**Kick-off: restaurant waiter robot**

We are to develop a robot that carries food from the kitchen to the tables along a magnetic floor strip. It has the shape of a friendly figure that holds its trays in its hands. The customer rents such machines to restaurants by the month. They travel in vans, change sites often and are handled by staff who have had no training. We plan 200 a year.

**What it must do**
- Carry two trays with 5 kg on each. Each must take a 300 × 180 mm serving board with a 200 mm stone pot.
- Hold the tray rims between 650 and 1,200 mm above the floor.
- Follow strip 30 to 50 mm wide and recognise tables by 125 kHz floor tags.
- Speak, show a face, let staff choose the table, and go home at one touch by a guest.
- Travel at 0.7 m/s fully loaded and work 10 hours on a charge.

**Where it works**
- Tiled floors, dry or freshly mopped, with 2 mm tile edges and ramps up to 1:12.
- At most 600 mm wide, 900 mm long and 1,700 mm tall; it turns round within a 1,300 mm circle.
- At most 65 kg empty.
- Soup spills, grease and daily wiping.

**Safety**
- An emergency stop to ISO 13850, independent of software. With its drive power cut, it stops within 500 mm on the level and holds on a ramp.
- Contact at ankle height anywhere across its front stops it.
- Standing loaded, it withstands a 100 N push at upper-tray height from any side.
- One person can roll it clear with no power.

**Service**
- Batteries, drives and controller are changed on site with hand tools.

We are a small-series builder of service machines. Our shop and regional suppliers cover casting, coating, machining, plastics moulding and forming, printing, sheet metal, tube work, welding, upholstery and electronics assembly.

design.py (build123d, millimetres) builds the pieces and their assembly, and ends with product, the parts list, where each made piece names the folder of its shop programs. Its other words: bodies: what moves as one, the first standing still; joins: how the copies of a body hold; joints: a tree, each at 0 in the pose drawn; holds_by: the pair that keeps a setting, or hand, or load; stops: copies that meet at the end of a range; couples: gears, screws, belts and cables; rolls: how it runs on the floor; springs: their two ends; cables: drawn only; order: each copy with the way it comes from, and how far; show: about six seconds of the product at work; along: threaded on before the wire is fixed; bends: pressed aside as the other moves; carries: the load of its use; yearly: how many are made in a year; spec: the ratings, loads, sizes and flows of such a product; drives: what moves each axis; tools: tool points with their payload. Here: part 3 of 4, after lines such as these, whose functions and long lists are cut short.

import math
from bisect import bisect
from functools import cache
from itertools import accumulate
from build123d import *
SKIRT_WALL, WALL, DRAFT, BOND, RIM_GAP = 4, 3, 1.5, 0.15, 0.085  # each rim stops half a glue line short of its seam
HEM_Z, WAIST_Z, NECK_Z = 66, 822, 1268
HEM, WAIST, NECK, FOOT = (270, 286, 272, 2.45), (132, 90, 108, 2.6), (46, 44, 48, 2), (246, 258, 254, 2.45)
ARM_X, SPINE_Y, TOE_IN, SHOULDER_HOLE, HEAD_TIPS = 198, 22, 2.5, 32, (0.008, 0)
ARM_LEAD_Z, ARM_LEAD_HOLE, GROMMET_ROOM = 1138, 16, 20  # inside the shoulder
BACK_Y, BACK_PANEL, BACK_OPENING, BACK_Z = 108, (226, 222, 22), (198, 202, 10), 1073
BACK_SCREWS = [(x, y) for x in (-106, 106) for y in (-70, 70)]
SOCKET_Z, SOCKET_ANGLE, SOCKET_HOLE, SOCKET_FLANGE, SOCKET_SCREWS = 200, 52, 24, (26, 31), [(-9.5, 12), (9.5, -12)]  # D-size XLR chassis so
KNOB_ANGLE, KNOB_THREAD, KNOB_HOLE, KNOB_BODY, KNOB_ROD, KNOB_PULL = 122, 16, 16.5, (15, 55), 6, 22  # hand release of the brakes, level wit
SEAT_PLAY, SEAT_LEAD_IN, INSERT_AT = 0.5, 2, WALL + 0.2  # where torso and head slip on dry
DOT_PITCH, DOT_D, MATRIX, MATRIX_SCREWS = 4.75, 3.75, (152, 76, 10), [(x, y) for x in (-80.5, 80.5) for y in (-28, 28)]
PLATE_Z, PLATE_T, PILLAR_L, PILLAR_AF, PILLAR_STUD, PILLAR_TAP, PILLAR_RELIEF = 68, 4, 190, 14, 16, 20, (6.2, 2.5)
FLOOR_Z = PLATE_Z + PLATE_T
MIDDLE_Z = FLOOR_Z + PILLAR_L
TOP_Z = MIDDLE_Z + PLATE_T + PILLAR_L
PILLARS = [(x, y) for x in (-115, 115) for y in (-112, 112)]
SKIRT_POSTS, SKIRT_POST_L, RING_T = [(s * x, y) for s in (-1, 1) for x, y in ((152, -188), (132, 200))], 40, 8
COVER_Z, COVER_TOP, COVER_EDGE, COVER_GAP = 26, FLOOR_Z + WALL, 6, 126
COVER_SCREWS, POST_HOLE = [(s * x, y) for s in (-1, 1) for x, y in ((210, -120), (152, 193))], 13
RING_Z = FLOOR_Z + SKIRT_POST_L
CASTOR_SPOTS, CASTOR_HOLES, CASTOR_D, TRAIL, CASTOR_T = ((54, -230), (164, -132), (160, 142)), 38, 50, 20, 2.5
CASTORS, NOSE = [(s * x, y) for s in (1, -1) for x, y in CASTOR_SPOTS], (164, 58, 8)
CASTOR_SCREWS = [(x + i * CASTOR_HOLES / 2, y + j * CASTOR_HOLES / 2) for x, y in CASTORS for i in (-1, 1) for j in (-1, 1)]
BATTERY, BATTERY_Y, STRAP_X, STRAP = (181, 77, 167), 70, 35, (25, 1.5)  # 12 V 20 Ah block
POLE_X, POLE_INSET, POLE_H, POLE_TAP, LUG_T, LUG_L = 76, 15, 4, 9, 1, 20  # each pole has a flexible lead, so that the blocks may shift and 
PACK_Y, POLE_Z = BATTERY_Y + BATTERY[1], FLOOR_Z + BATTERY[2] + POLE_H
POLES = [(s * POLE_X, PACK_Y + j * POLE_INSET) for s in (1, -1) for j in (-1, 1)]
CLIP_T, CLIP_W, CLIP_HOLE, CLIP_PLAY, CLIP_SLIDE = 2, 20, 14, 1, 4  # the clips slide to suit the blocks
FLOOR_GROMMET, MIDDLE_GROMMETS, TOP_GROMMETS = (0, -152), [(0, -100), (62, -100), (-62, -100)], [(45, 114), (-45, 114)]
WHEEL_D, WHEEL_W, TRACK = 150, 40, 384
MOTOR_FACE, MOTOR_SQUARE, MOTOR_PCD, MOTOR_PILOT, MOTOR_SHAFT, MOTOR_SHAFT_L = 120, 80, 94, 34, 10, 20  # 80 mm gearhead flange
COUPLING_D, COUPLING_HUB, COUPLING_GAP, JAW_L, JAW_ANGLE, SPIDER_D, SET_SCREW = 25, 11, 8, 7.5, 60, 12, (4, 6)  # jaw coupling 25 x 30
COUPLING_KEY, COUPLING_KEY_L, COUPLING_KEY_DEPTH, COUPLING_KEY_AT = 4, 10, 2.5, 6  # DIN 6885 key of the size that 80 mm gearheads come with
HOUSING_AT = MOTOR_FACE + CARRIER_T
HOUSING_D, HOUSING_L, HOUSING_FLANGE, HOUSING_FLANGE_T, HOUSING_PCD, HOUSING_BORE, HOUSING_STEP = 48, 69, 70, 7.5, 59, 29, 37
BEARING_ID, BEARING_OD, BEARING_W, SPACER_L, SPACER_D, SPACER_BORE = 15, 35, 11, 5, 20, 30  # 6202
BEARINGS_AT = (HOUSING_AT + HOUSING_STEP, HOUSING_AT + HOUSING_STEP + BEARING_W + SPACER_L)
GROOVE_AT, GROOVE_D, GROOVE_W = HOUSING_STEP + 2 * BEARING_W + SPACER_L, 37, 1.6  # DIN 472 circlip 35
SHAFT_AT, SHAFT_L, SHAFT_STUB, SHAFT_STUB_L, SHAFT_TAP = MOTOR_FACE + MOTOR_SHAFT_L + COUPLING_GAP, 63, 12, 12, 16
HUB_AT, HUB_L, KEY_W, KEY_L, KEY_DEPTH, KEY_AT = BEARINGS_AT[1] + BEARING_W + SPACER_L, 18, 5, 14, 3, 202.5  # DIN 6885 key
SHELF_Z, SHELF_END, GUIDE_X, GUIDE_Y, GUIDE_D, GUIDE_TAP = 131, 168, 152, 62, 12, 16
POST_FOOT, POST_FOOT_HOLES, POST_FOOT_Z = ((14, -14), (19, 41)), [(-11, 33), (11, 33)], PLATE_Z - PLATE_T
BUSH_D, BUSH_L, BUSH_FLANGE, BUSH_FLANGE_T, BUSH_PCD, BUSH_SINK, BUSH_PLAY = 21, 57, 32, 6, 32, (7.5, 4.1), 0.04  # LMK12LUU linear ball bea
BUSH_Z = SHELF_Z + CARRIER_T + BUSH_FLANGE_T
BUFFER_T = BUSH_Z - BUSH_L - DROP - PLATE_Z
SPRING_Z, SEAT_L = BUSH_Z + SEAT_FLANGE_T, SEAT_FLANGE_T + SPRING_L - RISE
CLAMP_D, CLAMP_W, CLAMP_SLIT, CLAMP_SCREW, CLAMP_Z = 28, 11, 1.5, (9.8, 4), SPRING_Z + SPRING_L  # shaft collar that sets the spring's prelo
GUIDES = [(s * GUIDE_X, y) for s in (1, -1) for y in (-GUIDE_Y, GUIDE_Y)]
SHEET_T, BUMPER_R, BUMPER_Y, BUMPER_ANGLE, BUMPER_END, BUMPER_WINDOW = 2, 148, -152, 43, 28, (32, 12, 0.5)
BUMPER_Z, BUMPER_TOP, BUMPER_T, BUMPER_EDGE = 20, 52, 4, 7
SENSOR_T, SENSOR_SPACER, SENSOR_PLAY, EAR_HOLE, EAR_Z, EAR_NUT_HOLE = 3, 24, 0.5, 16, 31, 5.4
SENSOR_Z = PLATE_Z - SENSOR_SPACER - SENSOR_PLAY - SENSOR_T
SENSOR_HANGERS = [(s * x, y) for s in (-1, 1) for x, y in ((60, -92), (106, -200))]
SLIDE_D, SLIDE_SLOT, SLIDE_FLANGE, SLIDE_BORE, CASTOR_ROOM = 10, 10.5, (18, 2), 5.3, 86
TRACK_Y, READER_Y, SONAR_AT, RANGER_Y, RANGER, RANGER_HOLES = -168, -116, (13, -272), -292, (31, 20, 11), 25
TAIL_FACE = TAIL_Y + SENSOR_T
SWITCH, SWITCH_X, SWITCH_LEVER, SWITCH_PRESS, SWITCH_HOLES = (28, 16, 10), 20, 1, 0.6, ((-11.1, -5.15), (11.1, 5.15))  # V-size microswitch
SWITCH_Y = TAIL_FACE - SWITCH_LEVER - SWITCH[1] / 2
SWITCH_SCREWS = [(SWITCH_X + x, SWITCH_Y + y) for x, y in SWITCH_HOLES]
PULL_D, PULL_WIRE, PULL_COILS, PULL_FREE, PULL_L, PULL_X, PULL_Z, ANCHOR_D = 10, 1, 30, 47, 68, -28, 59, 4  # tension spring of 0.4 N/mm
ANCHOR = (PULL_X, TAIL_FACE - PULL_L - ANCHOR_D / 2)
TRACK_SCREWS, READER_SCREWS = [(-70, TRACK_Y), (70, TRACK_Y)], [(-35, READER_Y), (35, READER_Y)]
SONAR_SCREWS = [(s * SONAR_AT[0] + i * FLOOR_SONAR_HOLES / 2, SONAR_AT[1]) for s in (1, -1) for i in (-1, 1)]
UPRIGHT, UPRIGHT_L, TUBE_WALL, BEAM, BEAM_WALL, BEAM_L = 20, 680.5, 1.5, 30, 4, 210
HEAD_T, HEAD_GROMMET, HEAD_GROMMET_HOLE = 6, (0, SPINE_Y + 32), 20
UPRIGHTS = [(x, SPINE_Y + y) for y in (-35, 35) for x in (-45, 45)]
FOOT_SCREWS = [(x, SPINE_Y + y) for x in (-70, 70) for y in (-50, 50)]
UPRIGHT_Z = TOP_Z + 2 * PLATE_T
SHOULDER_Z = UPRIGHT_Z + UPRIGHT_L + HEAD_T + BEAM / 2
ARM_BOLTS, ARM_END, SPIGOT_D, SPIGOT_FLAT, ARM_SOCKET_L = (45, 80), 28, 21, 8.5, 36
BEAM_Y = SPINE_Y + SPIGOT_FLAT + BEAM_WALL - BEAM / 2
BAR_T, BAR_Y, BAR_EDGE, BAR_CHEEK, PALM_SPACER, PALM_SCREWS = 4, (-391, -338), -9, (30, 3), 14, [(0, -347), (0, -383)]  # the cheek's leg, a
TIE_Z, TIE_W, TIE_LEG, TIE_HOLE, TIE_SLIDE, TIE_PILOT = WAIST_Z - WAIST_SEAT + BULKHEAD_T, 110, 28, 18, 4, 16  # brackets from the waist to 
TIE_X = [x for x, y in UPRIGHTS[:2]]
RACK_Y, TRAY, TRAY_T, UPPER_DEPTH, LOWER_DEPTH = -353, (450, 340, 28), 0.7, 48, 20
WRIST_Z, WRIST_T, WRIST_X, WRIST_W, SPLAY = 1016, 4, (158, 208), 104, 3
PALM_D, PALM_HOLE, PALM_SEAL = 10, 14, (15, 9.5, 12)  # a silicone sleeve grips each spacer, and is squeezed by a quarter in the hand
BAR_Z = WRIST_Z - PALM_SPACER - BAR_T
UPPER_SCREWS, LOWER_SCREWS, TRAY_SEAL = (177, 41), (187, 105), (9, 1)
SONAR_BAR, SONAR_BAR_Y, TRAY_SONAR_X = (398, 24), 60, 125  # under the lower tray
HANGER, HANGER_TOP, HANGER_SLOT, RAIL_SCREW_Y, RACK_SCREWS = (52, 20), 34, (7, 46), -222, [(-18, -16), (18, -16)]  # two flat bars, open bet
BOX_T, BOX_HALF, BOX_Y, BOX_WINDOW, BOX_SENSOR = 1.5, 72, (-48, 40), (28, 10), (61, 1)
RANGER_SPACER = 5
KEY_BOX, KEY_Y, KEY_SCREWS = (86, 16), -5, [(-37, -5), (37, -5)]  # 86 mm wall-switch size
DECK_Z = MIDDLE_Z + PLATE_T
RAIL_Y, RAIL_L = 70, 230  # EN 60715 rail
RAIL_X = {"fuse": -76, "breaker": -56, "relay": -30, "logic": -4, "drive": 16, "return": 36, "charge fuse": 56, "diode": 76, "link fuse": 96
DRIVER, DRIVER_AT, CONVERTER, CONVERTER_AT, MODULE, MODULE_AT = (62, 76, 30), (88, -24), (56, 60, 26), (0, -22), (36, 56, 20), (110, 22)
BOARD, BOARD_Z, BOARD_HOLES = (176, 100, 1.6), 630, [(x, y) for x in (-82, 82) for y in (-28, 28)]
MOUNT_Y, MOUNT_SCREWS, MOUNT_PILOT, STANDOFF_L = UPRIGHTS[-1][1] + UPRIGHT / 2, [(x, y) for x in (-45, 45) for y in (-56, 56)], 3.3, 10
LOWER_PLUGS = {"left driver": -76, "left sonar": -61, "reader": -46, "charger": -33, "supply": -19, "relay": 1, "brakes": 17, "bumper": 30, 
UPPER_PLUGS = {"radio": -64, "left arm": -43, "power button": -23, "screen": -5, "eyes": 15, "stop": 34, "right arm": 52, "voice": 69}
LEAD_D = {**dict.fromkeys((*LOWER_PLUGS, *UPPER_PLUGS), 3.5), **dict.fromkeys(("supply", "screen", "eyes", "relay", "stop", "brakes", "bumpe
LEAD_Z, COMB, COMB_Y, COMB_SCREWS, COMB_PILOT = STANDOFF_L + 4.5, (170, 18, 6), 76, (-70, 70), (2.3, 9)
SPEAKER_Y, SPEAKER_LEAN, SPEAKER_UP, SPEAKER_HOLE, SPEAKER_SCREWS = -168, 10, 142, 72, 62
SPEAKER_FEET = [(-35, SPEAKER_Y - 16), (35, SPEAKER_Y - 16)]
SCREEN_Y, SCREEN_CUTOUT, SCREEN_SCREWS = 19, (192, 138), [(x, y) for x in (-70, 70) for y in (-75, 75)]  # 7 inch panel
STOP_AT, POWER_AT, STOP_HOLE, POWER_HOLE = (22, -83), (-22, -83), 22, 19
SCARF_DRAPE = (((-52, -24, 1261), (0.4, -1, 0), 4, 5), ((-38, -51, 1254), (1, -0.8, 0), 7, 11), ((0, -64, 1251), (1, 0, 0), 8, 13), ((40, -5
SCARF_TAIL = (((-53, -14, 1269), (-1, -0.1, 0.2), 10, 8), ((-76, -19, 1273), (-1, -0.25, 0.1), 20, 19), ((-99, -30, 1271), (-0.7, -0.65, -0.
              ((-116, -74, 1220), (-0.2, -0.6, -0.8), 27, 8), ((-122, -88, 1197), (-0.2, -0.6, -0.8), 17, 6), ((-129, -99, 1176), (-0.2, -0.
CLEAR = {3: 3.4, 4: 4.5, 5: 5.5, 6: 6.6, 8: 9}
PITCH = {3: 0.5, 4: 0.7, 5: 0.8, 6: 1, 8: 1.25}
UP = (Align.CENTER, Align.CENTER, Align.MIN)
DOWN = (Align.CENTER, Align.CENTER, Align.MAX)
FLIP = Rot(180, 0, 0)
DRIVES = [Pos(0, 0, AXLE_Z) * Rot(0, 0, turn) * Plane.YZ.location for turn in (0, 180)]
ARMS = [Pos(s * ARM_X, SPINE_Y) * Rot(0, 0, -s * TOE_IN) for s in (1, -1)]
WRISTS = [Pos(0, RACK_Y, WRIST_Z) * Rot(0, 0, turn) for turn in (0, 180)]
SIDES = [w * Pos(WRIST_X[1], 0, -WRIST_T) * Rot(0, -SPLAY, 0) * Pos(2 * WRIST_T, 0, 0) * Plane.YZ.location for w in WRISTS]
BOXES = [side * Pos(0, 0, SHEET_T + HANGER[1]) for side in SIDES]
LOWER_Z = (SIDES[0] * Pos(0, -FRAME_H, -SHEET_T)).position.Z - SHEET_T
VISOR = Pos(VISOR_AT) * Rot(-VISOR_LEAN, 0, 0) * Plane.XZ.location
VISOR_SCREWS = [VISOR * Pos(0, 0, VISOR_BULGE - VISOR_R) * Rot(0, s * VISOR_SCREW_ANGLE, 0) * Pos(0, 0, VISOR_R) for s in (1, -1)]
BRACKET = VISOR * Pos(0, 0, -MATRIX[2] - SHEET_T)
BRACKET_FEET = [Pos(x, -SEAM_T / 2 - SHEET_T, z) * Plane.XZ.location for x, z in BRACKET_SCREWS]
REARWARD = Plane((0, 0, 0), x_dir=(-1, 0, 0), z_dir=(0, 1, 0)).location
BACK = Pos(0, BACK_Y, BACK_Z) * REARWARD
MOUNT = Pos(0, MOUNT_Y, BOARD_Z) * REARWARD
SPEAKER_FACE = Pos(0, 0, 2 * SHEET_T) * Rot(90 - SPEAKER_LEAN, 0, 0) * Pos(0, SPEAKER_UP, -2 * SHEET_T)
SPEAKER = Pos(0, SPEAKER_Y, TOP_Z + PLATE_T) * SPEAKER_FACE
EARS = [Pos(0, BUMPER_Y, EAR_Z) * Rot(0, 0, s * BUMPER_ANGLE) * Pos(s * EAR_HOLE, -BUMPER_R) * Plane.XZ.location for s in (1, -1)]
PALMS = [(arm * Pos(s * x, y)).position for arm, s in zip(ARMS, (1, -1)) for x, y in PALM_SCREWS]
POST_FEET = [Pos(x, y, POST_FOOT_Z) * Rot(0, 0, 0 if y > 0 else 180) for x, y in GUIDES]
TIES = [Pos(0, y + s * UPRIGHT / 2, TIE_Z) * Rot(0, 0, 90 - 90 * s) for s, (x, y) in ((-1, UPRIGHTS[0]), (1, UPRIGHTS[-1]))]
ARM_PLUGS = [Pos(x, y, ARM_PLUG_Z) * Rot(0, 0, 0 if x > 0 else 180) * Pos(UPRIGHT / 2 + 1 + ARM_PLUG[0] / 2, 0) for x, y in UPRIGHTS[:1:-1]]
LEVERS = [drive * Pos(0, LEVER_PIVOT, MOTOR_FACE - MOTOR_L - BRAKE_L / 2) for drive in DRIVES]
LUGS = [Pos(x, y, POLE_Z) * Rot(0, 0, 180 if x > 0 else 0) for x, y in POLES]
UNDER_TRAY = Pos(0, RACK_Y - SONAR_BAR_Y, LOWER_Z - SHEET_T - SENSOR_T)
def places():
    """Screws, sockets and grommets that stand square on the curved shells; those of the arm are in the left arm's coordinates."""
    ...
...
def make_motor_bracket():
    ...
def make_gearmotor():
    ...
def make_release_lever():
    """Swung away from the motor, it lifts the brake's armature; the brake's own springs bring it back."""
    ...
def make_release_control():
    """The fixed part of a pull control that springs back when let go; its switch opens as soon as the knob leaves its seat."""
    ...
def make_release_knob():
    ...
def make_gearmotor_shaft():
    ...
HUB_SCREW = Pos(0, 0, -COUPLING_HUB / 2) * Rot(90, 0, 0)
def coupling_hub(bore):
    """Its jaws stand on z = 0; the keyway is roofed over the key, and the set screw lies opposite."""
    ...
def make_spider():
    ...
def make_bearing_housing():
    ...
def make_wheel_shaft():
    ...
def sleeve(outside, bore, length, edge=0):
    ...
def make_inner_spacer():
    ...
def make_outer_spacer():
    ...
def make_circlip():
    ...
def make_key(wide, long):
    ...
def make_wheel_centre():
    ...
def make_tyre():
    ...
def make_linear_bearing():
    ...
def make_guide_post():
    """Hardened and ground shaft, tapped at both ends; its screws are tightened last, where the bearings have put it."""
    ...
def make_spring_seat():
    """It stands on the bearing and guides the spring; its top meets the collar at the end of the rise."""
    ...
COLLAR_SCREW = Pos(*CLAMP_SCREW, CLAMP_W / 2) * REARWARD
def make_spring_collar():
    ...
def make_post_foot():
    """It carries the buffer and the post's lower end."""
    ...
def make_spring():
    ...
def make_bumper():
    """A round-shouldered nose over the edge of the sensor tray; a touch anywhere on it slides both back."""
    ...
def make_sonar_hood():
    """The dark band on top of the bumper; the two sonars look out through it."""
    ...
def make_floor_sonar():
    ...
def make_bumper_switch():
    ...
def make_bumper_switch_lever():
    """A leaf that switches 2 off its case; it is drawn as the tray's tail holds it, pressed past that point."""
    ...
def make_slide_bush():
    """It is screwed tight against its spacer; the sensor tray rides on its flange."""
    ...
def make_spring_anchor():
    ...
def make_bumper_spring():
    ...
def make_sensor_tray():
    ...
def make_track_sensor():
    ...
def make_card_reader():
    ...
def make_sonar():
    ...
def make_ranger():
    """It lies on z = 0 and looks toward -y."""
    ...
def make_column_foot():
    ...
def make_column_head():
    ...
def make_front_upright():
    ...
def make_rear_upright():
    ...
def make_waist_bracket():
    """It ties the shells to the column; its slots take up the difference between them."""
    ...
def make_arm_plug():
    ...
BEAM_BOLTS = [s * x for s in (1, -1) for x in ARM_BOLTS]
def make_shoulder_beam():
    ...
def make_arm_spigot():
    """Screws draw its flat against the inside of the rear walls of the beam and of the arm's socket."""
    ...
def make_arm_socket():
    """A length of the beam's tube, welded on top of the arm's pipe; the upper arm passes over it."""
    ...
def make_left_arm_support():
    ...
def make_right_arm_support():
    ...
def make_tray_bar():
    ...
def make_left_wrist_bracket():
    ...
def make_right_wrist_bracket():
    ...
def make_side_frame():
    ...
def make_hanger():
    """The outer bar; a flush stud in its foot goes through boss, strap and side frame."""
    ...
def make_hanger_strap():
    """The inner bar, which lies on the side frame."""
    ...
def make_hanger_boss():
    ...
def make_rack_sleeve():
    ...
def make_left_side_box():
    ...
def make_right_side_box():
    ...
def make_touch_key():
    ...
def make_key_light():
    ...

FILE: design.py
def tray(depth, screws):
    wide, long, corner = TRAY
    lean = 10 * depth / UPPER_DEPTH
    with BuildPart() as part:
        with BuildSketch(Plane.XY.offset(depth - 4)):  # rolled rim
            RectangleRounded(wide, long, corner)
            RectangleRounded(wide - 8, long - 8, corner - 4, mode=Mode.SUBTRACT)
        extrude(amount=4)
        fillet(part.edges().group_by(Axis.Z)[0], 1.5)
        with BuildSketch(Plane.XY.offset(depth - TRAY_T)):
            RectangleRounded(wide - 6, long - 6, corner - 3)
        extrude(amount=TRAY_T)
        fillet(part.faces().sort_by(Axis.Z)[-1].outer_wire().edges(), 1.5)
        for t, mode in ((0, Mode.ADD), (TRAY_T, Mode.SUBTRACT)):
            with BuildPart(mode=mode) as pan:
                for z, inset in ((t, 11 + lean + t), (depth, 11 + t)):
                    with BuildSketch(Plane.XY.offset(z)):
                        RectangleRounded(wide - 2 * inset, long - 2 * inset, corner - 8 - t)
                loft()
                fillet(pan.edges().group_by(Axis.Z)[0], 9 - t)
        add([tube(Pos(x * screws[0], y * screws[1]), CLEAR[4], -1, 2) for x in (-1, 1) for y in (-1, 1)], mode=Mode.SUBTRACT)
    return part.part


def make_upper_tray():
    return tray(UPPER_DEPTH, UPPER_SCREWS)


def make_lower_tray():
    return tray(LOWER_DEPTH, LOWER_SCREWS)


TRAY_SONARS = [(s * TRAY_SONAR_X, 0) for s in (1, -1)]
TRAY_SONAR_SCREWS = [(x + offset, y) for x, y in TRAY_SONARS for offset in (-16, 16)]


def make_sonar_bar():
    with BuildPart() as part:
        with BuildSketch():
            RectangleRounded(*SONAR_BAR, 6)
            add(holes([(s * LOWER_SCREWS[0], 0) for s in (1, -1)], CLEAR[4]) + holes(TRAY_SONAR_SCREWS, CLEAR[3]), mode=Mode.SUBTRACT)
        extrude(amount=SENSOR_T)
    return part.part


# ---- Electrics ----
def make_board_plate():
    with BuildPart() as part:
        with BuildSketch():
            RectangleRounded(BOARD[0] + 6, 2 * COMB_Y + 14, 6)
            add(holes(MOUNT_SCREWS, CLEAR[4]) + holes(BOARD_HOLES, 4.2) + holes(COMB_FEET, CLEAR[3]), mode=Mode.SUBTRACT)
        extrude(amount=SHEET_T)
    return part.part


COMB_FEET = [(x, y) for y in (-COMB_Y, COMB_Y) for x in COMB_SCREWS]
COMB_HOLES = [Pos(x, 0) * Plane.XZ.location for x in COMB_SCREWS]


def comb(plugs, drilled=True):
    """Each lead is pressed into a seat that pinches its jacket, so that its plug carries no pull."""
    wide, high, t = COMB
    with BuildPart() as part:
        with BuildSketch():
            Rectangle(wide, high, align=(Align.CENTER, Align.MIN))
            for name, x in plugs.items():
                with Locations((x, LEAD_Z - SHEET_T)):
                    Circle(LEAD_D[name] / 2 - 0.1, mode=Mode.SUBTRACT)
                    Rectangle(LEAD_D[name] - 0.8, high, align=(Align.CENTER, Align.MIN), mode=Mode.SUBTRACT)
        extrude(amount=t / 2, both=True)
        if drilled:
            add([tube(place, COMB_PILOT[0], -COMB_PILOT[1], 0) for place in COMB_HOLES], mode=Mode.SUBTRACT)
    return part.part


def make_lower_comb():
    return comb(LOWER_PLUGS)


def make_upper_comb():
    return comb(UPPER_PLUGS)


def make_main_board():
    with BuildPart() as part:
        with BuildSketch():
            Rectangle(BOARD[0], BOARD[1])
            add(holes(BOARD_HOLES, 3.2), mode=Mode.SUBTRACT)
        extrude(amount=BOARD[2])
    return part.part


SPEAKER_HOLES = [(x * SPEAKER_SCREWS / 2, y * SPEAKER_SCREWS / 2) for x in (-1, 1) for y in (-1, 1)]

def make_speaker_bracket():
    with BuildPart() as part:
        with BuildSketch():
            Rectangle(92, 25, align=(Align.CENTER, Align.MAX))
            add(holes([(x, y - SPEAKER_Y) for x, y in SPEAKER_FEET], CLEAR[4]), mode=Mode.SUBTRACT)
        extrude(amount=SHEET_T)
        add(flange((46, 0), (-46, 0), 90 - SPEAKER_LEAN, SPEAKER_UP + 46, SHEET_T))
        add([tube(SPEAKER_FACE, SPEAKER_HOLE, -1, 5), *(tube(SPEAKER_FACE * Pos(x, y), CLEAR[4], -1, 5) for x, y in SPEAKER_HOLES)], mode=Mode.SUBTRACT)
    return part.part


def make_speaker():
    with BuildPart() as part:
        with BuildSketch():
            RectangleRounded(78, 78, 10)
            add(holes(SPEAKER_HOLES, CLEAR[4]), mode=Mode.SUBTRACT)
        extrude(amount=2)
        add(turned([(0, 0), (70, 0), (44, -20), (50, -20), (50, -36), (0, -36)]))
        add(turned([(0, 2), (66, 2), (22, -14), (0, -10)]), mode=Mode.SUBTRACT)
    return part.part


def make_back_panel():
    with BuildPart() as part:
        with BuildSketch():
            RectangleRounded(*BACK_PANEL)
            with Locations((0, SCREEN_Y)):
                Rectangle(*SCREEN_CUTOUT, mode=Mode.SUBTRACT)
            add(holes(BACK_SCREWS + [(x, y + SCREEN_Y) for x, y in SCREEN_SCREWS], CLEAR[3]), mode=Mode.SUBTRACT)
            add(holes([STOP_AT], STOP_HOLE + 0.4) + holes([POWER_AT], POWER_HOLE + 0.4), mode=Mode.SUBTRACT)
        extrude(amount=SHEET_T)
    return part.part


def make_screen():
    with BuildPart() as part:
        with BuildSketch():
            RectangleRounded(202, 160, 6)
        extrude(amount=7)
        chamfer(part.edges().group_by(Axis.Z)[-1], 1.5)
        with Locations((0, 0, 7)):
            Box(155, 88, 1.5, align=DOWN, mode=Mode.SUBTRACT)
        Box(SCREEN_CUTOUT[0] - 2, SCREEN_CUTOUT[1] - 2, 28, align=DOWN)
        add([tube(Pos(x, y), 3, 0, 5.5) for x, y in SCREEN_SCREWS], mode=Mode.SUBTRACT)
    return part.part


def make_screen_glass():
    with BuildPart() as part:
        Box(155, 88, 1, align=UP)
    return part.part


def make_stop_button():
    with BuildPart() as part:
        add(turned([(0, -36), (18, -36), (18, -14), (STOP_HOLE, -14), (STOP_HOLE, 0), (29, 0), (29, 6), (20, 7), (20, 14), (36, 14), (36, 21), (28, 26), (0, 28)]))
    return part.part


def make_power_button():
    with BuildPart() as part:
        add(turned([(0, -32), (16, -32), (16, -14), (POWER_HOLE, -14), (POWER_HOLE, 0), (22, 0), (22, 1), (20, 2), (15, 2), (15, 1.5), (0, 1.5)]))
    return part.part


def make_charging_socket():
    with BuildPart() as part:
        with BuildSketch():
            RectangleRounded(*SOCKET_FLANGE, 3.5)
            add(holes(SOCKET_SCREWS, CLEAR[3]), mode=Mode.SUBTRACT)
        extrude(amount=2)
        Cylinder(SOCKET_HOLE / 2 - 0.3, 20, align=DOWN)
        add(tube(Pos(), 19, -10, 2), mode=Mode.SUBTRACT)
    return part.part


def boxed_unit(size, fins=0):
    """A cased unit with an ear at each end and two rows of keyed sockets on top, one near each end."""
    wide, long, high = size
    with BuildPart() as part:
        with BuildSketch():
            RectangleRounded(wide, long + 20, 3)
            add(holes(ears((0, 0), size), CLEAR[4]), mode=Mode.SUBTRACT)
        extrude(amount=2)
        Box(wide, long, high - 6, align=UP)
        with Locations([(0, s * (long / 2 - 7), high - 6) for s in (-1, 1)]):
            Box(wide - 12, 10, 6, align=UP)
        if fins:
            with Locations((0, 0, high - 6)):
                with GridLocations(7, 0, fins, 1):
                    Box(2, long - 32, 5, align=UP)
    return part.part


def make_mounting_rail():
    with BuildPart() as part:
        with BuildSketch(Plane.YZ):
            half = [(13.5, 0), (13.5, 6.5), (17.5, 6.5), (17.5, 7.5), (12.5, 7.5), (12.5, 1)]
            Polygon(*half, *[(-y, z) for y, z in half[::-1]], align=None)
        extrude(amount=RAIL_L / 2, both=True)
        add([tube(Pos(x, 0), CLEAR[4], -1, 2) for x, y in RAIL_SCREWS], mode=Mode.SUBTRACT)
    return part.part


RAIL_SHOULDER = 50


def rail_unit(wide, nose):
    """A unit that clips on the rail, with its terminals in its shoulders."""
    with BuildPart() as part:
        with BuildSketch(Plane.YZ):
            catch = [(16.5, 7.5), (16.5, 20), (17.5, 20), (17.5, 6.5), (16.9, 6.5), (18, 3.5), (19, 3.5), (19, 20), (20.5, 20), (20.5, 3.5)]
            half = [*catch, (41, 3.5), (41, RAIL_SHOULDER)] + ([(22, RAIL_SHOULDER), (22, RAIL_SHOULDER + nose)] if nose else [])
            Polygon(*half, *[(-y, z) for y, z in half[::-1]], align=None)
        extrude(amount=wide / 2, both=True)
        if nose:
            with Locations((0, 5, RAIL_SHOULDER + nose)):
                Box(wide - 8, 10, 6, align=UP)
    return part.part


# ---- Scarf and load ----
def make_scarf():
    with BuildPart() as part:
        with BuildSketch(Plane.XZ.shift_origin((0, 0, NECK_Z))):  # folded band
            with BuildLine():
                Spline((NECK[2] + 0.2, 14), (56, 14), (62, 8), (60, 2), (66, -4), (64, -10), (66, -15))
                Polyline((66, -15), (NECK[2] + 5, -15), (NECK[2] + 0.2, -6), (NECK[2] + 0.2, 14))
            make_face()
        revolve(axis=Axis.Z)
        for folds in (SCARF_DRAPE, SCARF_TAIL):
            for centre, way, wide, thick in folds:
                with BuildSketch(Plane(centre, x_dir=Vector(0, 0, 1).cross(Vector(way)), z_dir=way)):
                    Ellipse(wide, thick)
            loft()
    return part.part


def make_pot_board():
    with BuildPart() as part:
        with BuildSketch() as board:
            Rectangle(300, 180)
            chamfer(board.vertices(), 22)
        extrude(amount=16)
        fillet(part.edges().group_by(Axis.Z)[-1], 3)
        with Locations((0, 0, 16)):
            Cylinder(84, 4, align=DOWN, mode=Mode.SUBTRACT)
    return part.part


def make_stone_pot():
    with BuildPart() as part:
        with BuildSketch(Plane.XZ):
            with BuildLine():
                Polyline((70, 14), (0, 14), (0, 0), (80, 0))
                ThreePointArc((80, 0), (101, 42), (97, 86))
                ThreePointArc((97, 86), (91, 89), (85, 85))
                ThreePointArc((85, 85), (87, 46), (70, 14))
            make_face()
        revolve(axis=Axis.Z)
    return part.part


# ---- Standard fasteners: the origin is on the face that bears, and the shank points down ----
def make_screw(d, length, head, high, shape="cap"):
    tops = {"cap": [(head, 0), (head, 0.9 * high), (0.9 * head, high)], "button": [(head, 0), (head, 0.15 * high), (0.88 * head, 0.45 * high), (0.45 * head, high)],
            "sunk": [(head, 0)]}[shape]
    neck = (d, (d - head) / 2 if shape == "sunk" else 0)
    with BuildPart() as part:
        add(turned([(0, -length), (0.8 * d, -length), (d, 0.1 * d - length), neck, *tops, (0, tops[-1][1])]))
        with BuildSketch(Plane.XY.offset(tops[-1][1])):
            RegularPolygon((0.4 if shape == "cap" else 0.31) * d, 6, major_radius=False)
        extrude(amount=-0.4 * d, mode=Mode.SUBTRACT)
    return part.part


@cache
def cap(d, length):
    return make_screw(d, length, {4: 7, 5: 8.5, 6: 10, 8: 13}[d], d)


@cache
def button(d, length):
    return make_screw(d, length, {3: 5.7, 4: 7.6, 5: 9.5, 6: 10.5}[d], 0.55 * d, "button")


@cache
def bolt(d, length):
    flats, high = {4: (7, 2.8)}[d]
    with BuildPart() as part:
        with BuildSketch():
            RegularPolygon(flats / 2, 6, major_radius=False)
        extrude(amount=high)
        add(turned([(0, 0), (1.2 * flats, 0), (1.2 * flats, 0.8 * high), (flats, high), (0, high)]), mode=Mode.INTERSECT)
        add(turned([(0, -length), (0.8 * d, -length), (d, 0.1 * d - length), (d, 0), (0, 0)]))
    return part.part


def make_tapping_screw(d, length):
    head, high = 1.9 * d, 0.8 * d
    with BuildPart() as part:
        add(turned([(0, -length), (0.2 * d, -length), (d, 0.8 * d - length), (d, 0), (head, 0), (head, 0.55 * high), (0.68 * head, high), (0, high)]))
    return part.part


def make_set_screw(d, length):
    with BuildPart() as part:
        add(turned([(0, -length), (0.78 * d, -length), (d, 0.12 * d - length), (d, 0), (0, 0)]))
        with BuildSketch():
            RegularPolygon(d / 4, 6, major_radius=False)
        extrude(amount=-0.58 * d, mode=Mode.SUBTRACT)
    return part.part


def make_nut(d, flats, high):
    with BuildPart() as part:
        with BuildSketch():
            RegularPolygon(flats / 2, 6, major_radius=False)
            Circle(d / 2, mode=Mode.SUBTRACT)
        extrude(amount=high)
    return part.part


@cache
def lock_nut(d):
    flats, high, total = {3: (5.5, 2.4, 4), 4: (7, 3.2, 5), 5: (8, 4.7, 6.2), 6: (10, 5.2, 7), 8: (13, 6.8, 9.2)}[d]
    with BuildPart() as part:
        add(make_nut(d, flats, high))
        add(turned([(d, high), (0.94 * flats, high), (0.8 * flats, total), (d, total)]))
    return part.part


@cache
def insert(d, length):
    with BuildPart() as part:
        add(turned([(d, 0), (d, -length), (d + 1, -length), (d + 1, 0)]))
    return part.part


def make_clinch_nut(d, shank, body, high=2):
    with BuildPart() as part:
        add(turned([(d, -0.9), (shank, -0.9), (shank, 0), (body, 0), (body, high), (d, high)]))
    return part.part


def make_stud(d, length):
    with BuildPart() as part:
        Cylinder(d / 2, length, align=UP)
    return part.part


def at(points, z, turn=Pos()):
    return [Pos(x, y, z) * turn for x, y in points]


def on(place, points, z=0, turn=Pos()):
    return [place * p for p in at(points, z, turn)]


def each(spots, piece):
    return [place * piece for place in spots]


def axle(distance):
    return [drive * Pos(0, 0, distance) for drive in DRIVES]


TRAY_Z = WRIST_Z + WRIST_T
UPPER_SPOTS, LOWER_SPOTS = ([(i * x, RACK_Y + j * y) for i in (1, -1) for j in (-1, 1)] for x, y in (UPPER_SCREWS, LOWER_SCREWS))
RANGERS = [Pos(0, RANGER_Y, SENSOR_Z) * Rot(0, 180, 0)] + [box * Pos(-s * BOX_SENSOR[0], BOX_SENSOR[1], -RANGER_SPACER) * Rot(0, 0, -90 * s) * Rot(0, 180, 0) for box, s in zip(BOXES, (1, -1))]
RANGER_BORES = [(s * RANGER_HOLES / 2, 5) for s in (-1, 1)]
STUDS = [p for ranger, t in zip(RANGERS, (SENSOR_T, BOX_T + RANGER_SPACER, BOX_T + RANGER_SPACER)) for p in on(ranger, RANGER_BORES, -t)]
STUD_NUTS = [p for ranger in RANGERS for p in on(ranger, RANGER_BORES, RANGER[2])]
KEY_PLACE = BOXES[1] * Pos(0, KEY_Y, BOX_T)
MOTOR_HUBS, WHEEL_HUBS = axle(MOTOR_FACE + MOTOR_SHAFT_L), [a * Rot(0, 180, 0) for a in axle(SHAFT_AT)]
HUB_BORES = [(hub, bore) for hubs, bore in ((MOTOR_HUBS, MOTOR_SHAFT), (WHEEL_HUBS, SHAFT_STUB)) for hub in hubs]
BUSH_SCREWS = [p for bush in at(GUIDES, BUSH_Z) for p in on(bush, on_circle(BUSH_PCD), -BUSH_SINK[1])]
CLAMPS = [Pos(x, y, CLAMP_Z) * Rot(0, 0, -90 if x > 0 else 90) for x, y in GUIDES]
BAR_STUDS = [(s * LOWER_SCREWS[0], RACK_Y - SONAR_BAR_Y) for s in (1, -1)]
TIE_BACKS = [tie * Pos(x, SHEET_T, TIE_HOLE) * REARWARD for tie in TIES for x in TIE_X]

if __name__ == "__main__":
    shell = places()
    assembly = Compound(children=[
        Pos(0, 0, PLATE_Z) * make_bottom_plate(),  # Bottom plate-1
        Pos(0, 0, MIDDLE_Z) * make_middle_deck(),  # Middle deck-1
        Pos(0, 0, TOP_Z) * make_top_deck(),  # Top deck-1
        *each(at(PILLARS, FLOOR_Z) + at(PILLARS, DECK_Z), make_pillar()),  # Pillar
        *each(at(PILLARS, PLATE_Z, FLIP), cap(8, 20)),  # Pillar screw
        *each(at(PILLARS, TOP_Z + PLATE_T), lock_nut(8)),  # Pillar nut
        *each(at([FLOOR_GROMMET], PLATE_Z) + at(MIDDLE_GROMMETS, MIDDLE_Z) + at(TOP_GROMMETS, TOP_Z), make_grommet()),  # Grommet
        *each(at(CASTORS, PLATE_Z), make_castor_plate()),  # Castor plate
        *each(at(CASTORS, PLATE_Z), make_castor_fork()),  # Castor fork
        *each(at(CASTORS, CASTOR_D / 2, Pos(0, TRAIL) * Rot(0, 90, 0)), make_castor_wheel()),  # Castor wheel
        *each(at(CASTOR_SCREWS, PLATE_Z - CASTOR_T, FLIP), button(6, 8)),  # Castor screw
        *each([Pos(0, PACK_Y, FLOOR_Z) * Rot(0, 0, turn) * Pos(0, -BATTERY[1] / 2) for turn in (0, 180)], make_battery()),  # Battery
        *each(LUGS, make_ring_lug()),  # Ring lug
        *each(at(POLES, POLE_Z + LUG_T), cap(5, 8)),  # Pole screw
        *each([lug * Pos(0, 0, -POLE_H) for lug in LUGS], make_pole_boot()),  # Pole boot
        *each(clip_places(), make_battery_clip()),  # Battery clip
        *each(at(CLIP_SCREWS, FLOOR_Z + CLIP_T), button(4, 6)),  # Clip screw
        *each(at([(s * STRAP_X, PACK_Y) for s in (1, -1)], FLOOR_Z + (BATTERY[2] - PLATE_T) / 2), make_battery_strap()),  # Battery strap
        *each(axle(MOTOR_FACE), make_motor_bracket()),  # Motor bracket
        *each(axle(MOTOR_FACE), make_gearmotor()),  # Gearmotor
        *each(axle(MOTOR_FACE), make_gearmotor_shaft()),  # Gearmotor shaft
        *each(LEVERS, make_release_lever()),  # Release lever
        *each(MOTOR_HUBS, coupling_hub(MOTOR_SHAFT)),  # Motor hub
        *each(WHEEL_HUBS, coupling_hub(SHAFT_STUB)),  # Shaft hub
        *each(axle(SHAFT_AT - JAW_L), make_spider()),  # Spider
        *each([hub * Pos(0, bore / 2 - COUPLING_KEY_DEPTH, -COUPLING_KEY_AT) for hub, bore in HUB_BORES], make_key(COUPLING_KEY, COUPLING_KEY_L)),  # Coupling key
        *each([hub * HUB_SCREW * Pos(0, 0, bore / 2 + SET_SCREW[1] - 0.01) for hub, bore in HUB_BORES], make_set_screw(*SET_SCREW)),  # Set screw
        *each([p for a in axle(HOUSING_AT) for p in on(a, on_circle(MOTOR_PCD))], cap(5, 12)),  # Motor screw
        *each(axle(HOUSING_AT), make_bearing_housing()),  # Bearing housing
        *each([p for a in axle(HOUSING_AT + HOUSING_FLANGE_T) for p in on(a, on_circle(HOUSING_PCD, 0))], cap(4, 12)),  # Housing screw
        *each(axle(BEARINGS_AT[0]) + axle(BEARINGS_AT[1]), sleeve(BEARING_OD, 22, BEARING_W)),  # Bearing outer ring
        *each(axle(BEARINGS_AT[0]) + axle(BEARINGS_AT[1]), sleeve(21.4, BEARING_ID, BEARING_W)),  # Bearing inner ring
        *each(axle(BEARINGS_AT[0] + BEARING_W), make_outer_spacer()),  # Outer spacer
        *each(axle(BEARINGS_AT[0] + BEARING_W) + axle(BEARINGS_AT[1] + BEARING_W), make_inner_spacer()),  # Inner spacer
        *each(axle(HOUSING_AT + GROOVE_AT), make_circlip()),  # Circlip
        *each(axle(SHAFT_AT), make_wheel_shaft()),  # Wheel shaft
        *each([a * Pos(0, BEARING_ID / 2 - KEY_DEPTH) for a in axle(KEY_AT)], make_key(KEY_W, KEY_L)),  # Wheel key
        *each(axle(TRACK / 2), make_wheel_centre()),  # Wheel centre
        *each(axle(TRACK / 2), make_tyre()),  # Tyre
        *each(axle(HUB_AT + HUB_L), sleeve(22, 6.6, 2)),  # Wheel washer
        *each(axle(HUB_AT + HUB_L + 2), button(6, 16)),  # Wheel screw
        *each(at(GUIDES, BUSH_Z), make_linear_bearing()),  # Linear bearing
        *each(BUSH_SCREWS, cap(4, 6)),  # Linear bearing screw
        *each(at(GUIDES, PLATE_Z), make_guide_post()),  # Guide post
        *each(at(GUIDES, DECK_Z) + at(GUIDES, POST_FOOT_Z, FLIP), cap(6, 16)),  # Post screw
        *each(POST_FEET, make_post_foot()),  # Post foot
        *each(at(POST_FOOT_SCREWS, POST_FOOT_Z, FLIP), button(6, 10)),  # Post foot screw
        *each(at(GUIDES, PLATE_Z), sleeve(24, GUIDE_D, BUFFER_T)),  # Rubber buffer
        *each(at(GUIDES, SPRING_Z), make_spring()),  # Spring
        *each(at(GUIDES, BUSH_Z), make_spring_seat()),  # Spring seat
        *each(CLAMPS, make_spring_collar()),  # Spring collar
        *each([clamp * COLLAR_SCREW for clamp in CLAMPS], cap(4, 12)),  # Collar screw
        Pos(0, 0, SENSOR_Z) * make_sensor_tray(),  # Sensor tray-1
        *each(at(SENSOR_HANGERS, PLATE_Z - SENSOR_SPACER), sleeve(16, SLIDE_BORE, SENSOR_SPACER)),  # Sensor spacer
        *each(at(SENSOR_HANGERS, SENSOR_Z), make_slide_bush()),  # Slide bush
        *each(at(SENSOR_HANGERS, SENSOR_Z - SLIDE_FLANGE[1], FLIP), cap(5, 35)),  # Sensor tray screw
        Pos(0, TRACK_Y, SENSOR_Z) * make_track_sensor(),  # Track sensor-1
        Pos(0, READER_Y, SENSOR_Z) * make_card_reader(),  # Card reader-1
        *each(at(TRACK_SCREWS + READER_SCREWS, SENSOR_Z + SENSOR_T), button(4, 10)),  # Sensor screw
        *each(at([(s * SONAR_AT[0], SONAR_AT[1]) for s in (1, -1)], SENSOR_Z + SENSOR_T), make_floor_sonar()),  # Floor sonar
        *each(on(UNDER_TRAY, TRAY_SONARS, 0, Rot(0, 180, 0)), make_sonar()),  # Sonar
        *each(at(SONAR_SCREWS, SENSOR_Z, FLIP) + on(UNDER_TRAY, TRAY_SONAR_SCREWS, SENSOR_T), button(3, 8)),  # Sonar screw
        *each(RANGERS, make_ranger()),  # Infrared ranger
        *each(STUDS, make_stud(3, 20)),  # Ranger stud
        *each([p for ranger in RANGERS[1:] for p in on(ranger, RANGER_BORES, -RANGER_SPACER)], sleeve(6, 3.2, RANGER_SPACER)),  # Ranger spacer
        *each(STUD_NUTS, make_nut(3, 5.5, 2.4)),  # Ranger nut
        Pos() * make_bumper(),  # Bumper-1
        Pos() * make_sonar_hood(),  # Sonar hood-1
        Pos(SWITCH_X, SWITCH_Y, PLATE_Z) * make_bumper_switch(),  # Bumper switch-1
        Pos(SWITCH_X, SWITCH_Y, PLATE_Z) * make_bumper_switch_lever(),  # Bumper switch lever-1
        *each(at(SWITCH_SCREWS, PLATE_Z - SWITCH[2], FLIP), button(3, 16)),  # Switch screw
        Pos(*ANCHOR, PLATE_Z) * make_spring_anchor(),  # Spring anchor-1
        Pos(PULL_X, TAIL_FACE - PULL_L, PULL_Z) * REARWARD * make_bumper_spring(),  # Bumper spring-1
        *each([ear * Pos(0, 0, -SENSOR_T) * FLIP for ear in EARS], make_clinch_nut(4, EAR_NUT_HOLE, 7.9)),  # Bumper nut
        *each([ear * Pos(0, 0, BUMPER_T) for ear in EARS], button(4, 10)),  # Bumper screw
        Pos(0, RAIL_Y, DECK_Z) * make_mounting_rail(),  # Mounting rail-1
        *each(at(RAIL_SCREWS, DECK_Z + 1), button(4, 6)),  # Rail screw
        Pos(RAIL_X["fuse"], RAIL_Y, DECK_Z) * rail_unit(18, 14),  # Fuse holder-1
        Pos(RAIL_X["breaker"], RAIL_Y, DECK_Z) * rail_unit(18, 20),  # Circuit breaker-1
        Pos(RAIL_X["charge fuse"], RAIL_Y, DECK_Z) * rail_unit(18, 14),  # Charging fuse holder-1
        Pos(RAIL_X["link fuse"], RAIL_Y, DECK_Z) * rail_unit(18, 14),  # Link fuse-1
        Pos(RAIL_X["diode"], RAIL_Y, DECK_Z) * rail_unit(18, 8),  # Blocking diode-1
        Pos(RAIL_X["relay"], RAIL_Y, DECK_Z) * rail_unit(28, 26),  # Drive relay-1
        *each(at([(RAIL_X[name], RAIL_Y) for name in ("logic", "drive", "return")], DECK_Z), rail_unit(18, 0)),  # Terminal block
        *each(at(DRIVERS, DECK_Z), boxed_unit(DRIVER, 8)),  # Motor driver
        Pos(*CONVERTER_AT, DECK_Z) * boxed_unit(CONVERTER, 7),  # Converter-1
        Pos(*MODULES[0], TOP_Z + PLATE_T) * boxed_unit(MODULE),  # Radio module-1
        Pos(*MODULES[1], TOP_Z + PLATE_T) * boxed_unit(MODULE),  # Voice module-1
        *each(at(DECK_SCREWS, DECK_Z + 2) + at(MODULE_SCREWS + SPEAKER_FEET, TOP_Z + PLATE_T + 2), button(4, 8)),  # Deck screw
        Pos(0, SPEAKER_Y, TOP_Z + PLATE_T) * make_speaker_bracket(),  # Speaker bracket-1
        SPEAKER * Pos(0, 0, SHEET_T) * make_speaker(),  # Speaker-1
        *each(on(SPEAKER, SPEAKER_HOLES, SHEET_T + 2), button(4, 10)),  # Speaker screw
        *each(on(SPEAKER, SPEAKER_HOLES, 0, FLIP), lock_nut(4)),  # Speaker nut
        Pos(0, 0, TOP_Z + PLATE_T) * make_column_foot(),  # Column foot-1
        *each(at(UPRIGHTS[:2], UPRIGHT_Z), make_front_upright()),  # Front upright
        *each(at(UPRIGHTS[2:], UPRIGHT_Z), make_rear_upright()),  # Rear upright
        *each(ARM_PLUGS, make_arm_plug()),  # Arm plug
        Pos(0, 0, UPRIGHT_Z + UPRIGHT_L) * make_column_head(),  # Column head-1
        Pos(*HEAD_GROMMET, UPRIGHT_Z + UPRIGHT_L) * make_grommet(HEAD_GROMMET_HOLE, HEAD_T),  # Column grommet-1
        Pos(0, BEAM_Y, SHOULDER_Z) * make_shoulder_beam(),  # Shoulder beam-1
        *each([Pos(s * ARM_END, SPINE_Y, SHOULDER_Z) * Rot(0, s * 90, 0) for s in (1, -1)], make_arm_spigot()),  # Arm spigot
        *each([Pos(x, BEAM_Y + BEAM / 2, SHOULDER_Z) * REARWARD for x in (*BEAM_BOLTS, ARM_X, -ARM_X)], cap(8, 16)),  # Arm screw
        *each(at(FOOT_SCREWS, UPRIGHT_Z), cap(6, 16)),  # Foot screw
        *each(at(FOOT_SCREWS, TOP_Z, FLIP), lock_nut(6)),  # Foot nut
        MOUNT * make_board_plate(),  # Board plate-1
        *each(on(MOUNT, MOUNT_SCREWS, SHEET_T), make_tapping_screw(4.2, 9.5)),  # Board plate screw
        MOUNT * Pos(0, -COMB_Y, SHEET_T) * Rot(90, 0, 0) * make_lower_comb(),  # Lower comb-1
        MOUNT * Pos(0, COMB_Y, SHEET_T) * Rot(90, 0, 0) * make_upper_comb(),  # Upper comb-1
        *each(on(MOUNT, COMB_FEET, 0, FLIP), make_tapping_screw(2.9, 9.5)),  # Comb screw
        *each(on(MOUNT, BOARD_HOLES), sleeve(4.2, 3, STANDOFF_L)),  # Board standoff
        MOUNT * Pos(0, 0, STANDOFF_L) * make_main_board(),  # Main board-1
        *each(on(MOUNT, BOARD_HOLES, STANDOFF_L + BOARD[2]), button(3, 6)),  # Board screw
        Pos() * make_base_cover(),  # Base cover-1
        *each(at(COVER_SCREWS, COVER_TOP), button(4, 8)),  # Base cover screw
        Pos() * make_skirt_front(),  # Skirt front-1
        Pos() * make_skirt_back(),  # Skirt back-1
        *each([Rot(0, 0, turn) * Plane.XZ.location for turn in (0, 180)], make_skirt_seam_strip()),  # Skirt seam strip
        Pos(0, 0, RING_Z) * make_hem_ring(),  # Hem ring-1
        *each(at(SKIRT_POSTS, FLOOR_Z), make_nut(5, 10, SKIRT_POST_L)),  # Skirt post
        *each(at(SKIRT_POSTS, RING_Z + RING_T) + at(SKIRT_POSTS, PLATE_Z, FLIP), cap(5, 16)),  # Skirt screw

        Pos() * make_waist_bulkhead(),  # Waist bulkhead-1
        *each(TIES, make_waist_bracket()),  # Waist bracket
        *each([foot * Pos(0, 0, SHEET_T) for foot in TIE_FEET], make_tapping_screw(4.2, 16)),  # Bulkhead screw
        *each(TIE_BACKS, make_tapping_screw(4.2, 9.5)),  # Upright screw
        Pos() * make_upper_ledge(),  # Upper ledge-1
        Pos() * make_lower_ledge(),  # Lower ledge-1
        Pos() * make_hatch(),  # Hatch-1
        *each([p * Pos(0, 0, -SKIRT_WALL - BOND) for p in shell["hatch"]], insert(4, 4)),  # Hatch insert
        *each([p * Pos(0, 0, -0.2) for p in shell["hatch"]], make_screw(4, 10, 9, 0, "sunk")),  # Hatch screw
        shell["socket"] * Pos(0, 0, BOND) * make_charging_socket(),  # Charging socket-1
        *each([p * Pos(0, 0, -SKIRT_WALL - 0.7) * FLIP for p in shell["socket screws"]], lock_nut(3)),  # Socket nut
        *each([p * Pos(0, 0, 2 + BOND) for p in shell["socket screws"]], button(3, 12)),  # Socket screw
        shell["knob"] * Pos(0, 0, BOND) * make_release_control(),  # Release control-1
        shell["knob"] * Pos(0, 0, BOND) * make_release_knob(),  # Release knob-1
        shell["knob"] * Pos(0, 0, -SKIRT_WALL - 0.5) * FLIP * make_nut(KNOB_THREAD, 24, 8),  # Release nut-1
        Pos() * make_torso_front(),  # Torso front-1
        Pos() * make_torso_back(),  # Torso back-1
        *each([Rot(0, 0, turn) * Plane.XZ.location for turn in (0, 180)], make_torso_seam_strip()),  # Torso seam strip
        *each([p * Pos(0, 0, -INSERT_AT) for p in shell["waist"]], insert(5, 8)),  # Waist insert
        *each(shell["waist"], button(5, 12)),  # Waist screw
        BACK * make_back_panel(),  # Back panel-1
        *each(on(BACK, BACK_SCREWS), insert(3, 3)),  # Panel insert
        *each(on(BACK, BACK_SCREWS, SHEET_T), button(3, 6)),  # Panel screw
        BACK * Pos(0, SCREEN_Y, SHEET_T) * make_screen(),  # Touch screen-1
        BACK * Pos(0, SCREEN_Y, SHEET_T + 5.5) * make_screen_glass(),  # Screen glass-1
        *each(on(BACK * Pos(0, SCREEN_Y), SCREEN_SCREWS, 0, FLIP), button(3, 6)),  # Screen screw
        BACK * Pos(*STOP_AT, SHEET_T) * make_stop_button(),  # Stop button-1
        BACK * Pos(*STOP_AT) * FLIP * make_nut(STOP_HOLE, 26, 4),  # Stop button nut-1
        BACK * Pos(*POWER_AT, SHEET_T) * make_power_button(),  # Power button-1
        BACK * Pos(*POWER_AT) * FLIP * make_nut(POWER_HOLE, 22, 3),  # Power button nut-1
        Pos() * make_left_arm_support(),  # Left arm support-1
        Pos() * make_right_arm_support(),  # Right arm support-1
        *each([Pos(s * ARM_X, BEAM_Y, SHOULDER_Z) for s in (1, -1)], make_arm_socket()),  # Arm socket
        *each([arm * Pos(0, 0, BAR_Z) for arm in ARMS], make_tray_bar()),  # Tray bar
        ARMS[0] * make_left_upper_arm(),  # Left upper arm-1
        ARMS[1] * make_right_upper_arm(),  # Right upper arm-1
        *each(ARMS, make_forearm()),  # Forearm
        *each(ARMS, make_elbow_cover()),  # Elbow cover
        *each([p * Pos(0, 0, -WALL) for p in shell["torso leads"]], make_grommet(ARM_LEAD_HOLE, WALL)),  # Shoulder grommet
        *each([p * Pos(0, 0, -WALL) for p in on_arms(shell["wrist"][:1])], make_grommet(ARM_LEAD_HOLE, WALL)),  # Wrist grommet
        *each(on_arms([shell["wrist"][1], shell["shoulder"]]), make_blind_grommet()),  # Blind grommet
        *each(on_arms(shell["forearm"]), button(5, 10)),  # Forearm screw
        *each([Pos(p.X, p.Y, WRIST_Z - PALM_SPACER) for p in PALMS], sleeve(PALM_D, 4.3, PALM_SPACER)),  # Palm spacer
        *each([Pos(p.X, p.Y, WRIST_Z - PALM_SEAL[2]) for p in PALMS], sleeve(*PALM_SEAL)),  # Palm seal
        *each([Pos(p.X, p.Y, TRAY_Z - 0.2) for p in PALMS], make_screw(4, 25, 9, 0, "sunk")),  # Palm screw
        WRISTS[0] * make_left_wrist_bracket(),  # Left wrist bracket-1
        WRISTS[1] * make_right_wrist_bracket(),  # Right wrist bracket-1
        *each(SIDES, make_side_frame()),  # Side frame
        *each([side * Pos(0, 0, HANGER[1]) for side in SIDES], make_hanger()),  # Hanger
        *each([side * Pos(0, 0, SHEET_T) for side in SIDES], make_hanger_strap()),  # Hanger strap
        *each([side * Pos(0, RAIL_SCREW_Y, 2 * SHEET_T) for side in SIDES], make_hanger_boss()),  # Hanger boss
        *each([box * Pos(0, RAIL_SCREW_Y) * FLIP for box in BOXES], make_stud(5, 30)),  # Hanger stud
        *each([side * Pos(0, RAIL_SCREW_Y) * FLIP for side in SIDES], lock_nut(5)),  # Hanger nut
        *each([p for side in SIDES for p in on(side, RACK_SCREWS, 2 * SHEET_T)], make_rack_sleeve()),  # Rack sleeve
        BOXES[0] * make_left_side_box(),  # Left side box-1
        BOXES[1] * make_right_side_box(),  # Right side box-1
        *each([p for box in BOXES for p in on(box, RACK_SCREWS, BOX_T)], make_clinch_nut(5, 6.4, 8.7)),  # Rack nut
        *each([p for side in SIDES for p in on(side, RACK_SCREWS, -WRIST_T, FLIP)], button(5, 30)),  # Rack screw
        KEY_PLACE * make_touch_key(),  # Touch key-1
        KEY_PLACE * Pos(0, 0, KEY_BOX[1]) * make_key_light(),  # Key light-1
        *each(on(BOXES[1], KEY_SCREWS, 0, FLIP), button(4, 8)),  # Key screw
        Pos(0, RACK_Y, TRAY_Z) * make_upper_tray(),  # Upper tray-1
        Pos(0, RACK_Y, LOWER_Z) * make_lower_tray(),  # Lower tray-1
        *each(at(UPPER_SPOTS, TRAY_Z + TRAY_T) + at(LOWER_SPOTS, LOWER_Z + TRAY_T), sleeve(TRAY_SEAL[0], 4, TRAY_SEAL[1])),  # Tray seal
        *each(at(UPPER_SPOTS, TRAY_Z + TRAY_T + TRAY_SEAL[1]), bolt(4, 6)),  # Upper tray screw
        *each(at(LOWER_SPOTS, LOWER_Z + TRAY_T + TRAY_SEAL[1]), bolt(4, 8)),  # Lower tray screw
        *each(at(LOWER_SPOTS, LOWER_Z - SHEET_T, FLIP), make_clinch_nut(4, EAR_NUT_HOLE, 7.9)),  # Lower tray nut
        UNDER_TRAY * make_sonar_bar(),  # Sonar bar-1
        *each(at(BAR_STUDS, LOWER_Z, FLIP), make_stud(4, 12)),  # Sonar bar stud
        *each(at(BAR_STUDS, LOWER_Z - SHEET_T - SENSOR_T, FLIP), lock_nut(4)),  # Sonar bar nut
        Pos() * make_neck_adapter(),  # Neck adapter-1
        *each([p * Pos(0, 0, -INSERT_AT) for p in shell["neck"]], insert(5, 8)),  # Neck insert
        *each(shell["neck"], button(5, 12)),  # Neck screw
        Pos() * make_head_front(),  # Head front-1
        Pos() * make_head_back(),  # Head back-1
        Plane.XZ.location * make_head_former(),  # Head former-1
        Pos() * make_visor_frame(),  # Visor frame-1
        *each([VISOR * Rot(0, 0, turn) for turn in (0, 180)], make_visor_block()),  # Visor block
        BRACKET * make_matrix_bracket(),  # Matrix bracket-1
        *each(on(BRACKET, MATRIX_SCREWS, 0, FLIP), make_clinch_nut(3, 4.2, 6.3, 1.5)),  # Matrix nut
        *each(BRACKET_FEET, make_tapping_screw(2.9, 9.5)),  # Bracket screw
        VISOR * make_dot_matrix(),  # Dot matrix-1
        *each(on(VISOR, [(s * 9.5 * DOT_PITCH, 0) for s in (1, -1)]), make_eye_dots()),  # Eye dots
        *each(on(VISOR, MATRIX_SCREWS, 1.6 - MATRIX[2]), button(3, 6)),  # Matrix screw
        VISOR * make_visor_cover(),  # Visor cover-1
        *each([p * Pos(0, 0, -0.2) for p in VISOR_SCREWS], make_screw(2.2, 9.5, 3.8, 0, "sunk")),  # Visor screw
        Pos() * make_scarf(),  # Scarf-1
        Pos(0, RACK_Y, TRAY_Z + TRAY_T) * make_pot_board(),  # Pot board-1
        Pos(0, RACK_Y, TRAY_Z + TRAY_T + 12) * make_stone_pot(),  # Stone pot-1
    ])


# ---- The product ----
def copies(name, *numbers):
    """copies("Pin", 3) is the first three; copies("Pin", 5, 8) runs from the fifth to the eighth."""
    first, last = numbers if len(numbers) == 2 else (1, numbers[0])
    return [f"{name}-{k}" for k in range(first, last + 1)]


def xyz(v):
    return [round(c, 3) for c in (v.position if isinstance(v, Location) else Vector(v))]


def outward(place, way=1):
    return xyz(Plane(place).z_dir * way)


def made(name, material, finish, **more):
    return {name: {"folder": name.lower().replace(" ", "_"), "material": material, "finish": finish, **more}}


def bought(name, what, finish=None, material=None, grams=None, **more):
    given = {"bought": what, "finish": finish, "material": material, "grams": grams, **more}
    return {name: {key: value for key, value in given.items() if value is not None}}


def thread(d, start, end, male=False, pitch=None):
    return {"male": male, "d": d, "pitch": pitch or PITCH[d], "from": list(start), "to": list(end)}


def put(names, way=None, travel=60):
    names = [names] if isinstance(names, str) else list(names)
    return {"put": names, "from": list(way), "travel": travel} if way else {"put": names}


def group(name, steps, way, travel):
    return [{"group": name, "steps": steps}, put("@" + name, way, travel)]


def one_by_one(name, spots, travel=25):
    return [put(f"{name}-{k}", outward(place), travel) for k, place in enumerate(spots, 1)]


ABOVE, BELOW, AHEAD, BEHIND = (0, 0, 1), (0, 0, -1), (0, -1, 0), (0, 1, 0)
WHITE, BLACK, GREY, STEEL = "white paint", "black plastic", "dark grey paint", "zinc steel"
S235, FREE_CUTTING, STAINLESS, SHEET_ALLOY = "mild steel S235", "free-cutting steel 11SMnPb30", "stainless steel 304", "aluminium 5052-H32"
CASTOR_NUMBERS = range(1, len(CASTORS) + 1)
HANDS = (("left", 1, 1), ("right", 2, -1))  # name, copy number, side
CASTOR, WHEEL = "swivel castor, 50 mm polyurethane wheel, 40 kg", "drive wheel 150 x 40, keyed 15 mm bore"
GEARMOTOR = "brushless DC gear motor 24 V 40 W 3000 rpm, 30:1, with Hall sensors and spring-applied brake 12 V 3 W 0.09 N m with hand-release lever"
RELEASE = "spring-return pull control with Bowden cable and normally closed switch 2 A, 22 mm stroke"
MICROSWITCH = "sealed V-size microswitch with leaf lever, IP67, 5 A"
RAIL_UNITS = ["Fuse holder-1", "Circuit breaker-1", "Drive relay-1", *copies("Terminal block", 3), "Charging fuse holder-1", "Blocking diode-1", "Link fuse-1"]
EYES, SCREEN, TOUCH_KEY = "red LED dot matrix 32 x 16, 5 V 4 W", "7 inch RS-485 touch screen 12 V 4 W", "86 mm touch key with blue LED, 12 V 0.3 W"

PIECES = [
    *(made(name, "ABS", WHITE) for name in ("Skirt front", "Skirt back", "Hatch", "Upper ledge", "Lower ledge", "Base cover", "Torso front", "Torso back", "Head front", "Head back")),
    *(made(name, "PA6", WHITE) for name in ("Left upper arm", "Right upper arm", "Forearm")),
    made("Elbow cover", "PA12", WHITE), made("Bumper", "PA12", WHITE), made("Sonar hood", "PA12", "black paint"),
    *(made(name, "ABS", "light grey plastic") for name in ("Skirt seam strip", "Torso seam strip", "Head former", "Hem ring", "Waist bulkhead", "Neck adapter", "Lower comb", "Upper comb")),
    *(made(name, S235, GREY) for name in ("Bottom plate", "Middle deck", "Top deck", "Column foot", "Column head", "Front upright", "Rear upright", "Shoulder beam",
                                          "Left arm support", "Right arm support", "Arm socket", "Tray bar")),
    *(made(name, S235, STEEL) for name in ("Motor bracket", "Battery clip", "Post foot", "Waist bracket", "Arm spigot")),
    *(made(name, STAINLESS, "stainless steel") for name in ("Left wrist bracket", "Right wrist bracket", "Side frame", "Hanger", "Hanger strap", "Left side box", "Right side box")),
    *(made(name, SHEET_ALLOY, finish) for name, finish in (("Sonar bar", "aluminium"), ("Back panel", WHITE), ("Sensor tray", "black paint"), ("Matrix bracket", "black paint"), ("Board plate", "aluminium"), ("Speaker bracket", "aluminium"))),
    *(made(name, FREE_CUTTING, STEEL) for name in ("Inner spacer", "Outer spacer", "Rack sleeve")),
    made("Pillar", FREE_CUTTING, STEEL, threads=[thread(8, (0, 0, 0), (0, 0, PILLAR_TAP)), thread(8, (0, 0, PILLAR_L + PILLAR_STUD), (0, 0, PILLAR_L + PILLAR_RELIEF[1]), True)]),
    made("Bearing housing", "aluminium 6061-T6", "aluminium"), made("Wheel shaft", "steel C45", "blackened steel"), made("Guide post", "hardened shaft steel", "steel"),
    made("Hanger boss", "aluminium 6061-T6", "polished aluminium"),
    made("Spring seat", "acetal (POM)", "white plastic"), made("Spring", "spring steel", "blackened steel"), made("Visor frame", "ABS", BLACK), made("Visor block", "ABS", BLACK),
    made("Visor cover", "acrylic", "clear"), made("Main board", "FR4", "green plastic"), made("Slide bush", "brass C360", "brass"), made("Bumper spring", STAINLESS, "stainless steel"),
    bought("Castor plate", CASTOR, STEEL, "steel", 70), bought("Castor fork", CASTOR, STEEL, "steel", 80), bought("Castor wheel", CASTOR, "grey rubber", "polyurethane", 45),
    bought("Gearmotor", GEARMOTOR, "black paint", "aluminium", 1800, threads=[thread(5, (x, y, 0), (x, y, -12)) for x, y in on_circle(MOTOR_PCD)]),
    bought("Gearmotor shaft", GEARMOTOR, "steel", "steel", 30), bought("Release lever", GEARMOTOR, STEEL, "steel", 25),
    bought("Release control", RELEASE, STEEL, "steel", 60, threads=[thread(KNOB_THREAD, (0, 0, 0), (0, 0, -14), True, 1)]), bought("Release knob", RELEASE, "yellow plastic", "PA6", 15),
    bought("Linear bearing", "flanged linear ball bearing LMK12LUU, sealed, 12 x 21 x 57", "steel", "steel", 100),
    bought("Spring collar", "slit clamping shaft collar 12 x 28 x 11", "blackened steel", "steel", 38, threads=[thread(4, *((CLAMP_SCREW[0], -y, CLAMP_W / 2) for y in (CLAMP_SLIT / 2, 10)))]),
    *(bought(name, f"jaw coupling hub 25 mm, keyed {bore} mm bore", "aluminium", "aluminium", 14, threads=[thread(SET_SCREW[0], *((0, -d / 2, -COUPLING_HUB / 2) for d in (COUPLING_D, bore)))])
      for name, bore in (("Motor hub", MOTOR_SHAFT), ("Shaft hub", SHAFT_STUB))),
    bought("Spider", "jaw coupling spider 25 mm, 98 Shore A, 5 N m rated and 10 peak", "red rubber", "polyurethane", 2), bought("Coupling key", "DIN 6885 parallel key 4 x 4 x 10", "steel", "steel", 1),
    bought("Wheel centre", WHEEL, "aluminium", "aluminium", 380), bought("Tyre", WHEEL, "black rubber", "rubber", 250),
    bought("Bearing outer ring", "BEARING 6202"), bought("Bearing inner ring", "BEARING 6202"),
    bought("Circlip", "DIN 472 circlip 35 x 1.5", "blackened steel", "spring steel", 3, flexible=True), bought("Wheel key", "DIN 6885 parallel key 5 x 5 x 14", "steel", "steel", 3),
    bought("Wheel washer", "washer 6.6 x 22 x 2", STEEL, "steel", 5), bought("Rubber buffer", "rubber spacer 12 x 24 x 5", "black rubber", "rubber", 2),
    bought("Battery", "sealed lead-acid battery 12 V 20 Ah, 181 x 77 x 167", BLACK, "ABS", 6000, threads=[thread(5, (x, y, BATTERY[2] + POLE_H), (x, y, BATTERY[2] + POLE_H - POLE_TAP)) for x, y in BLOCK_POLES]),
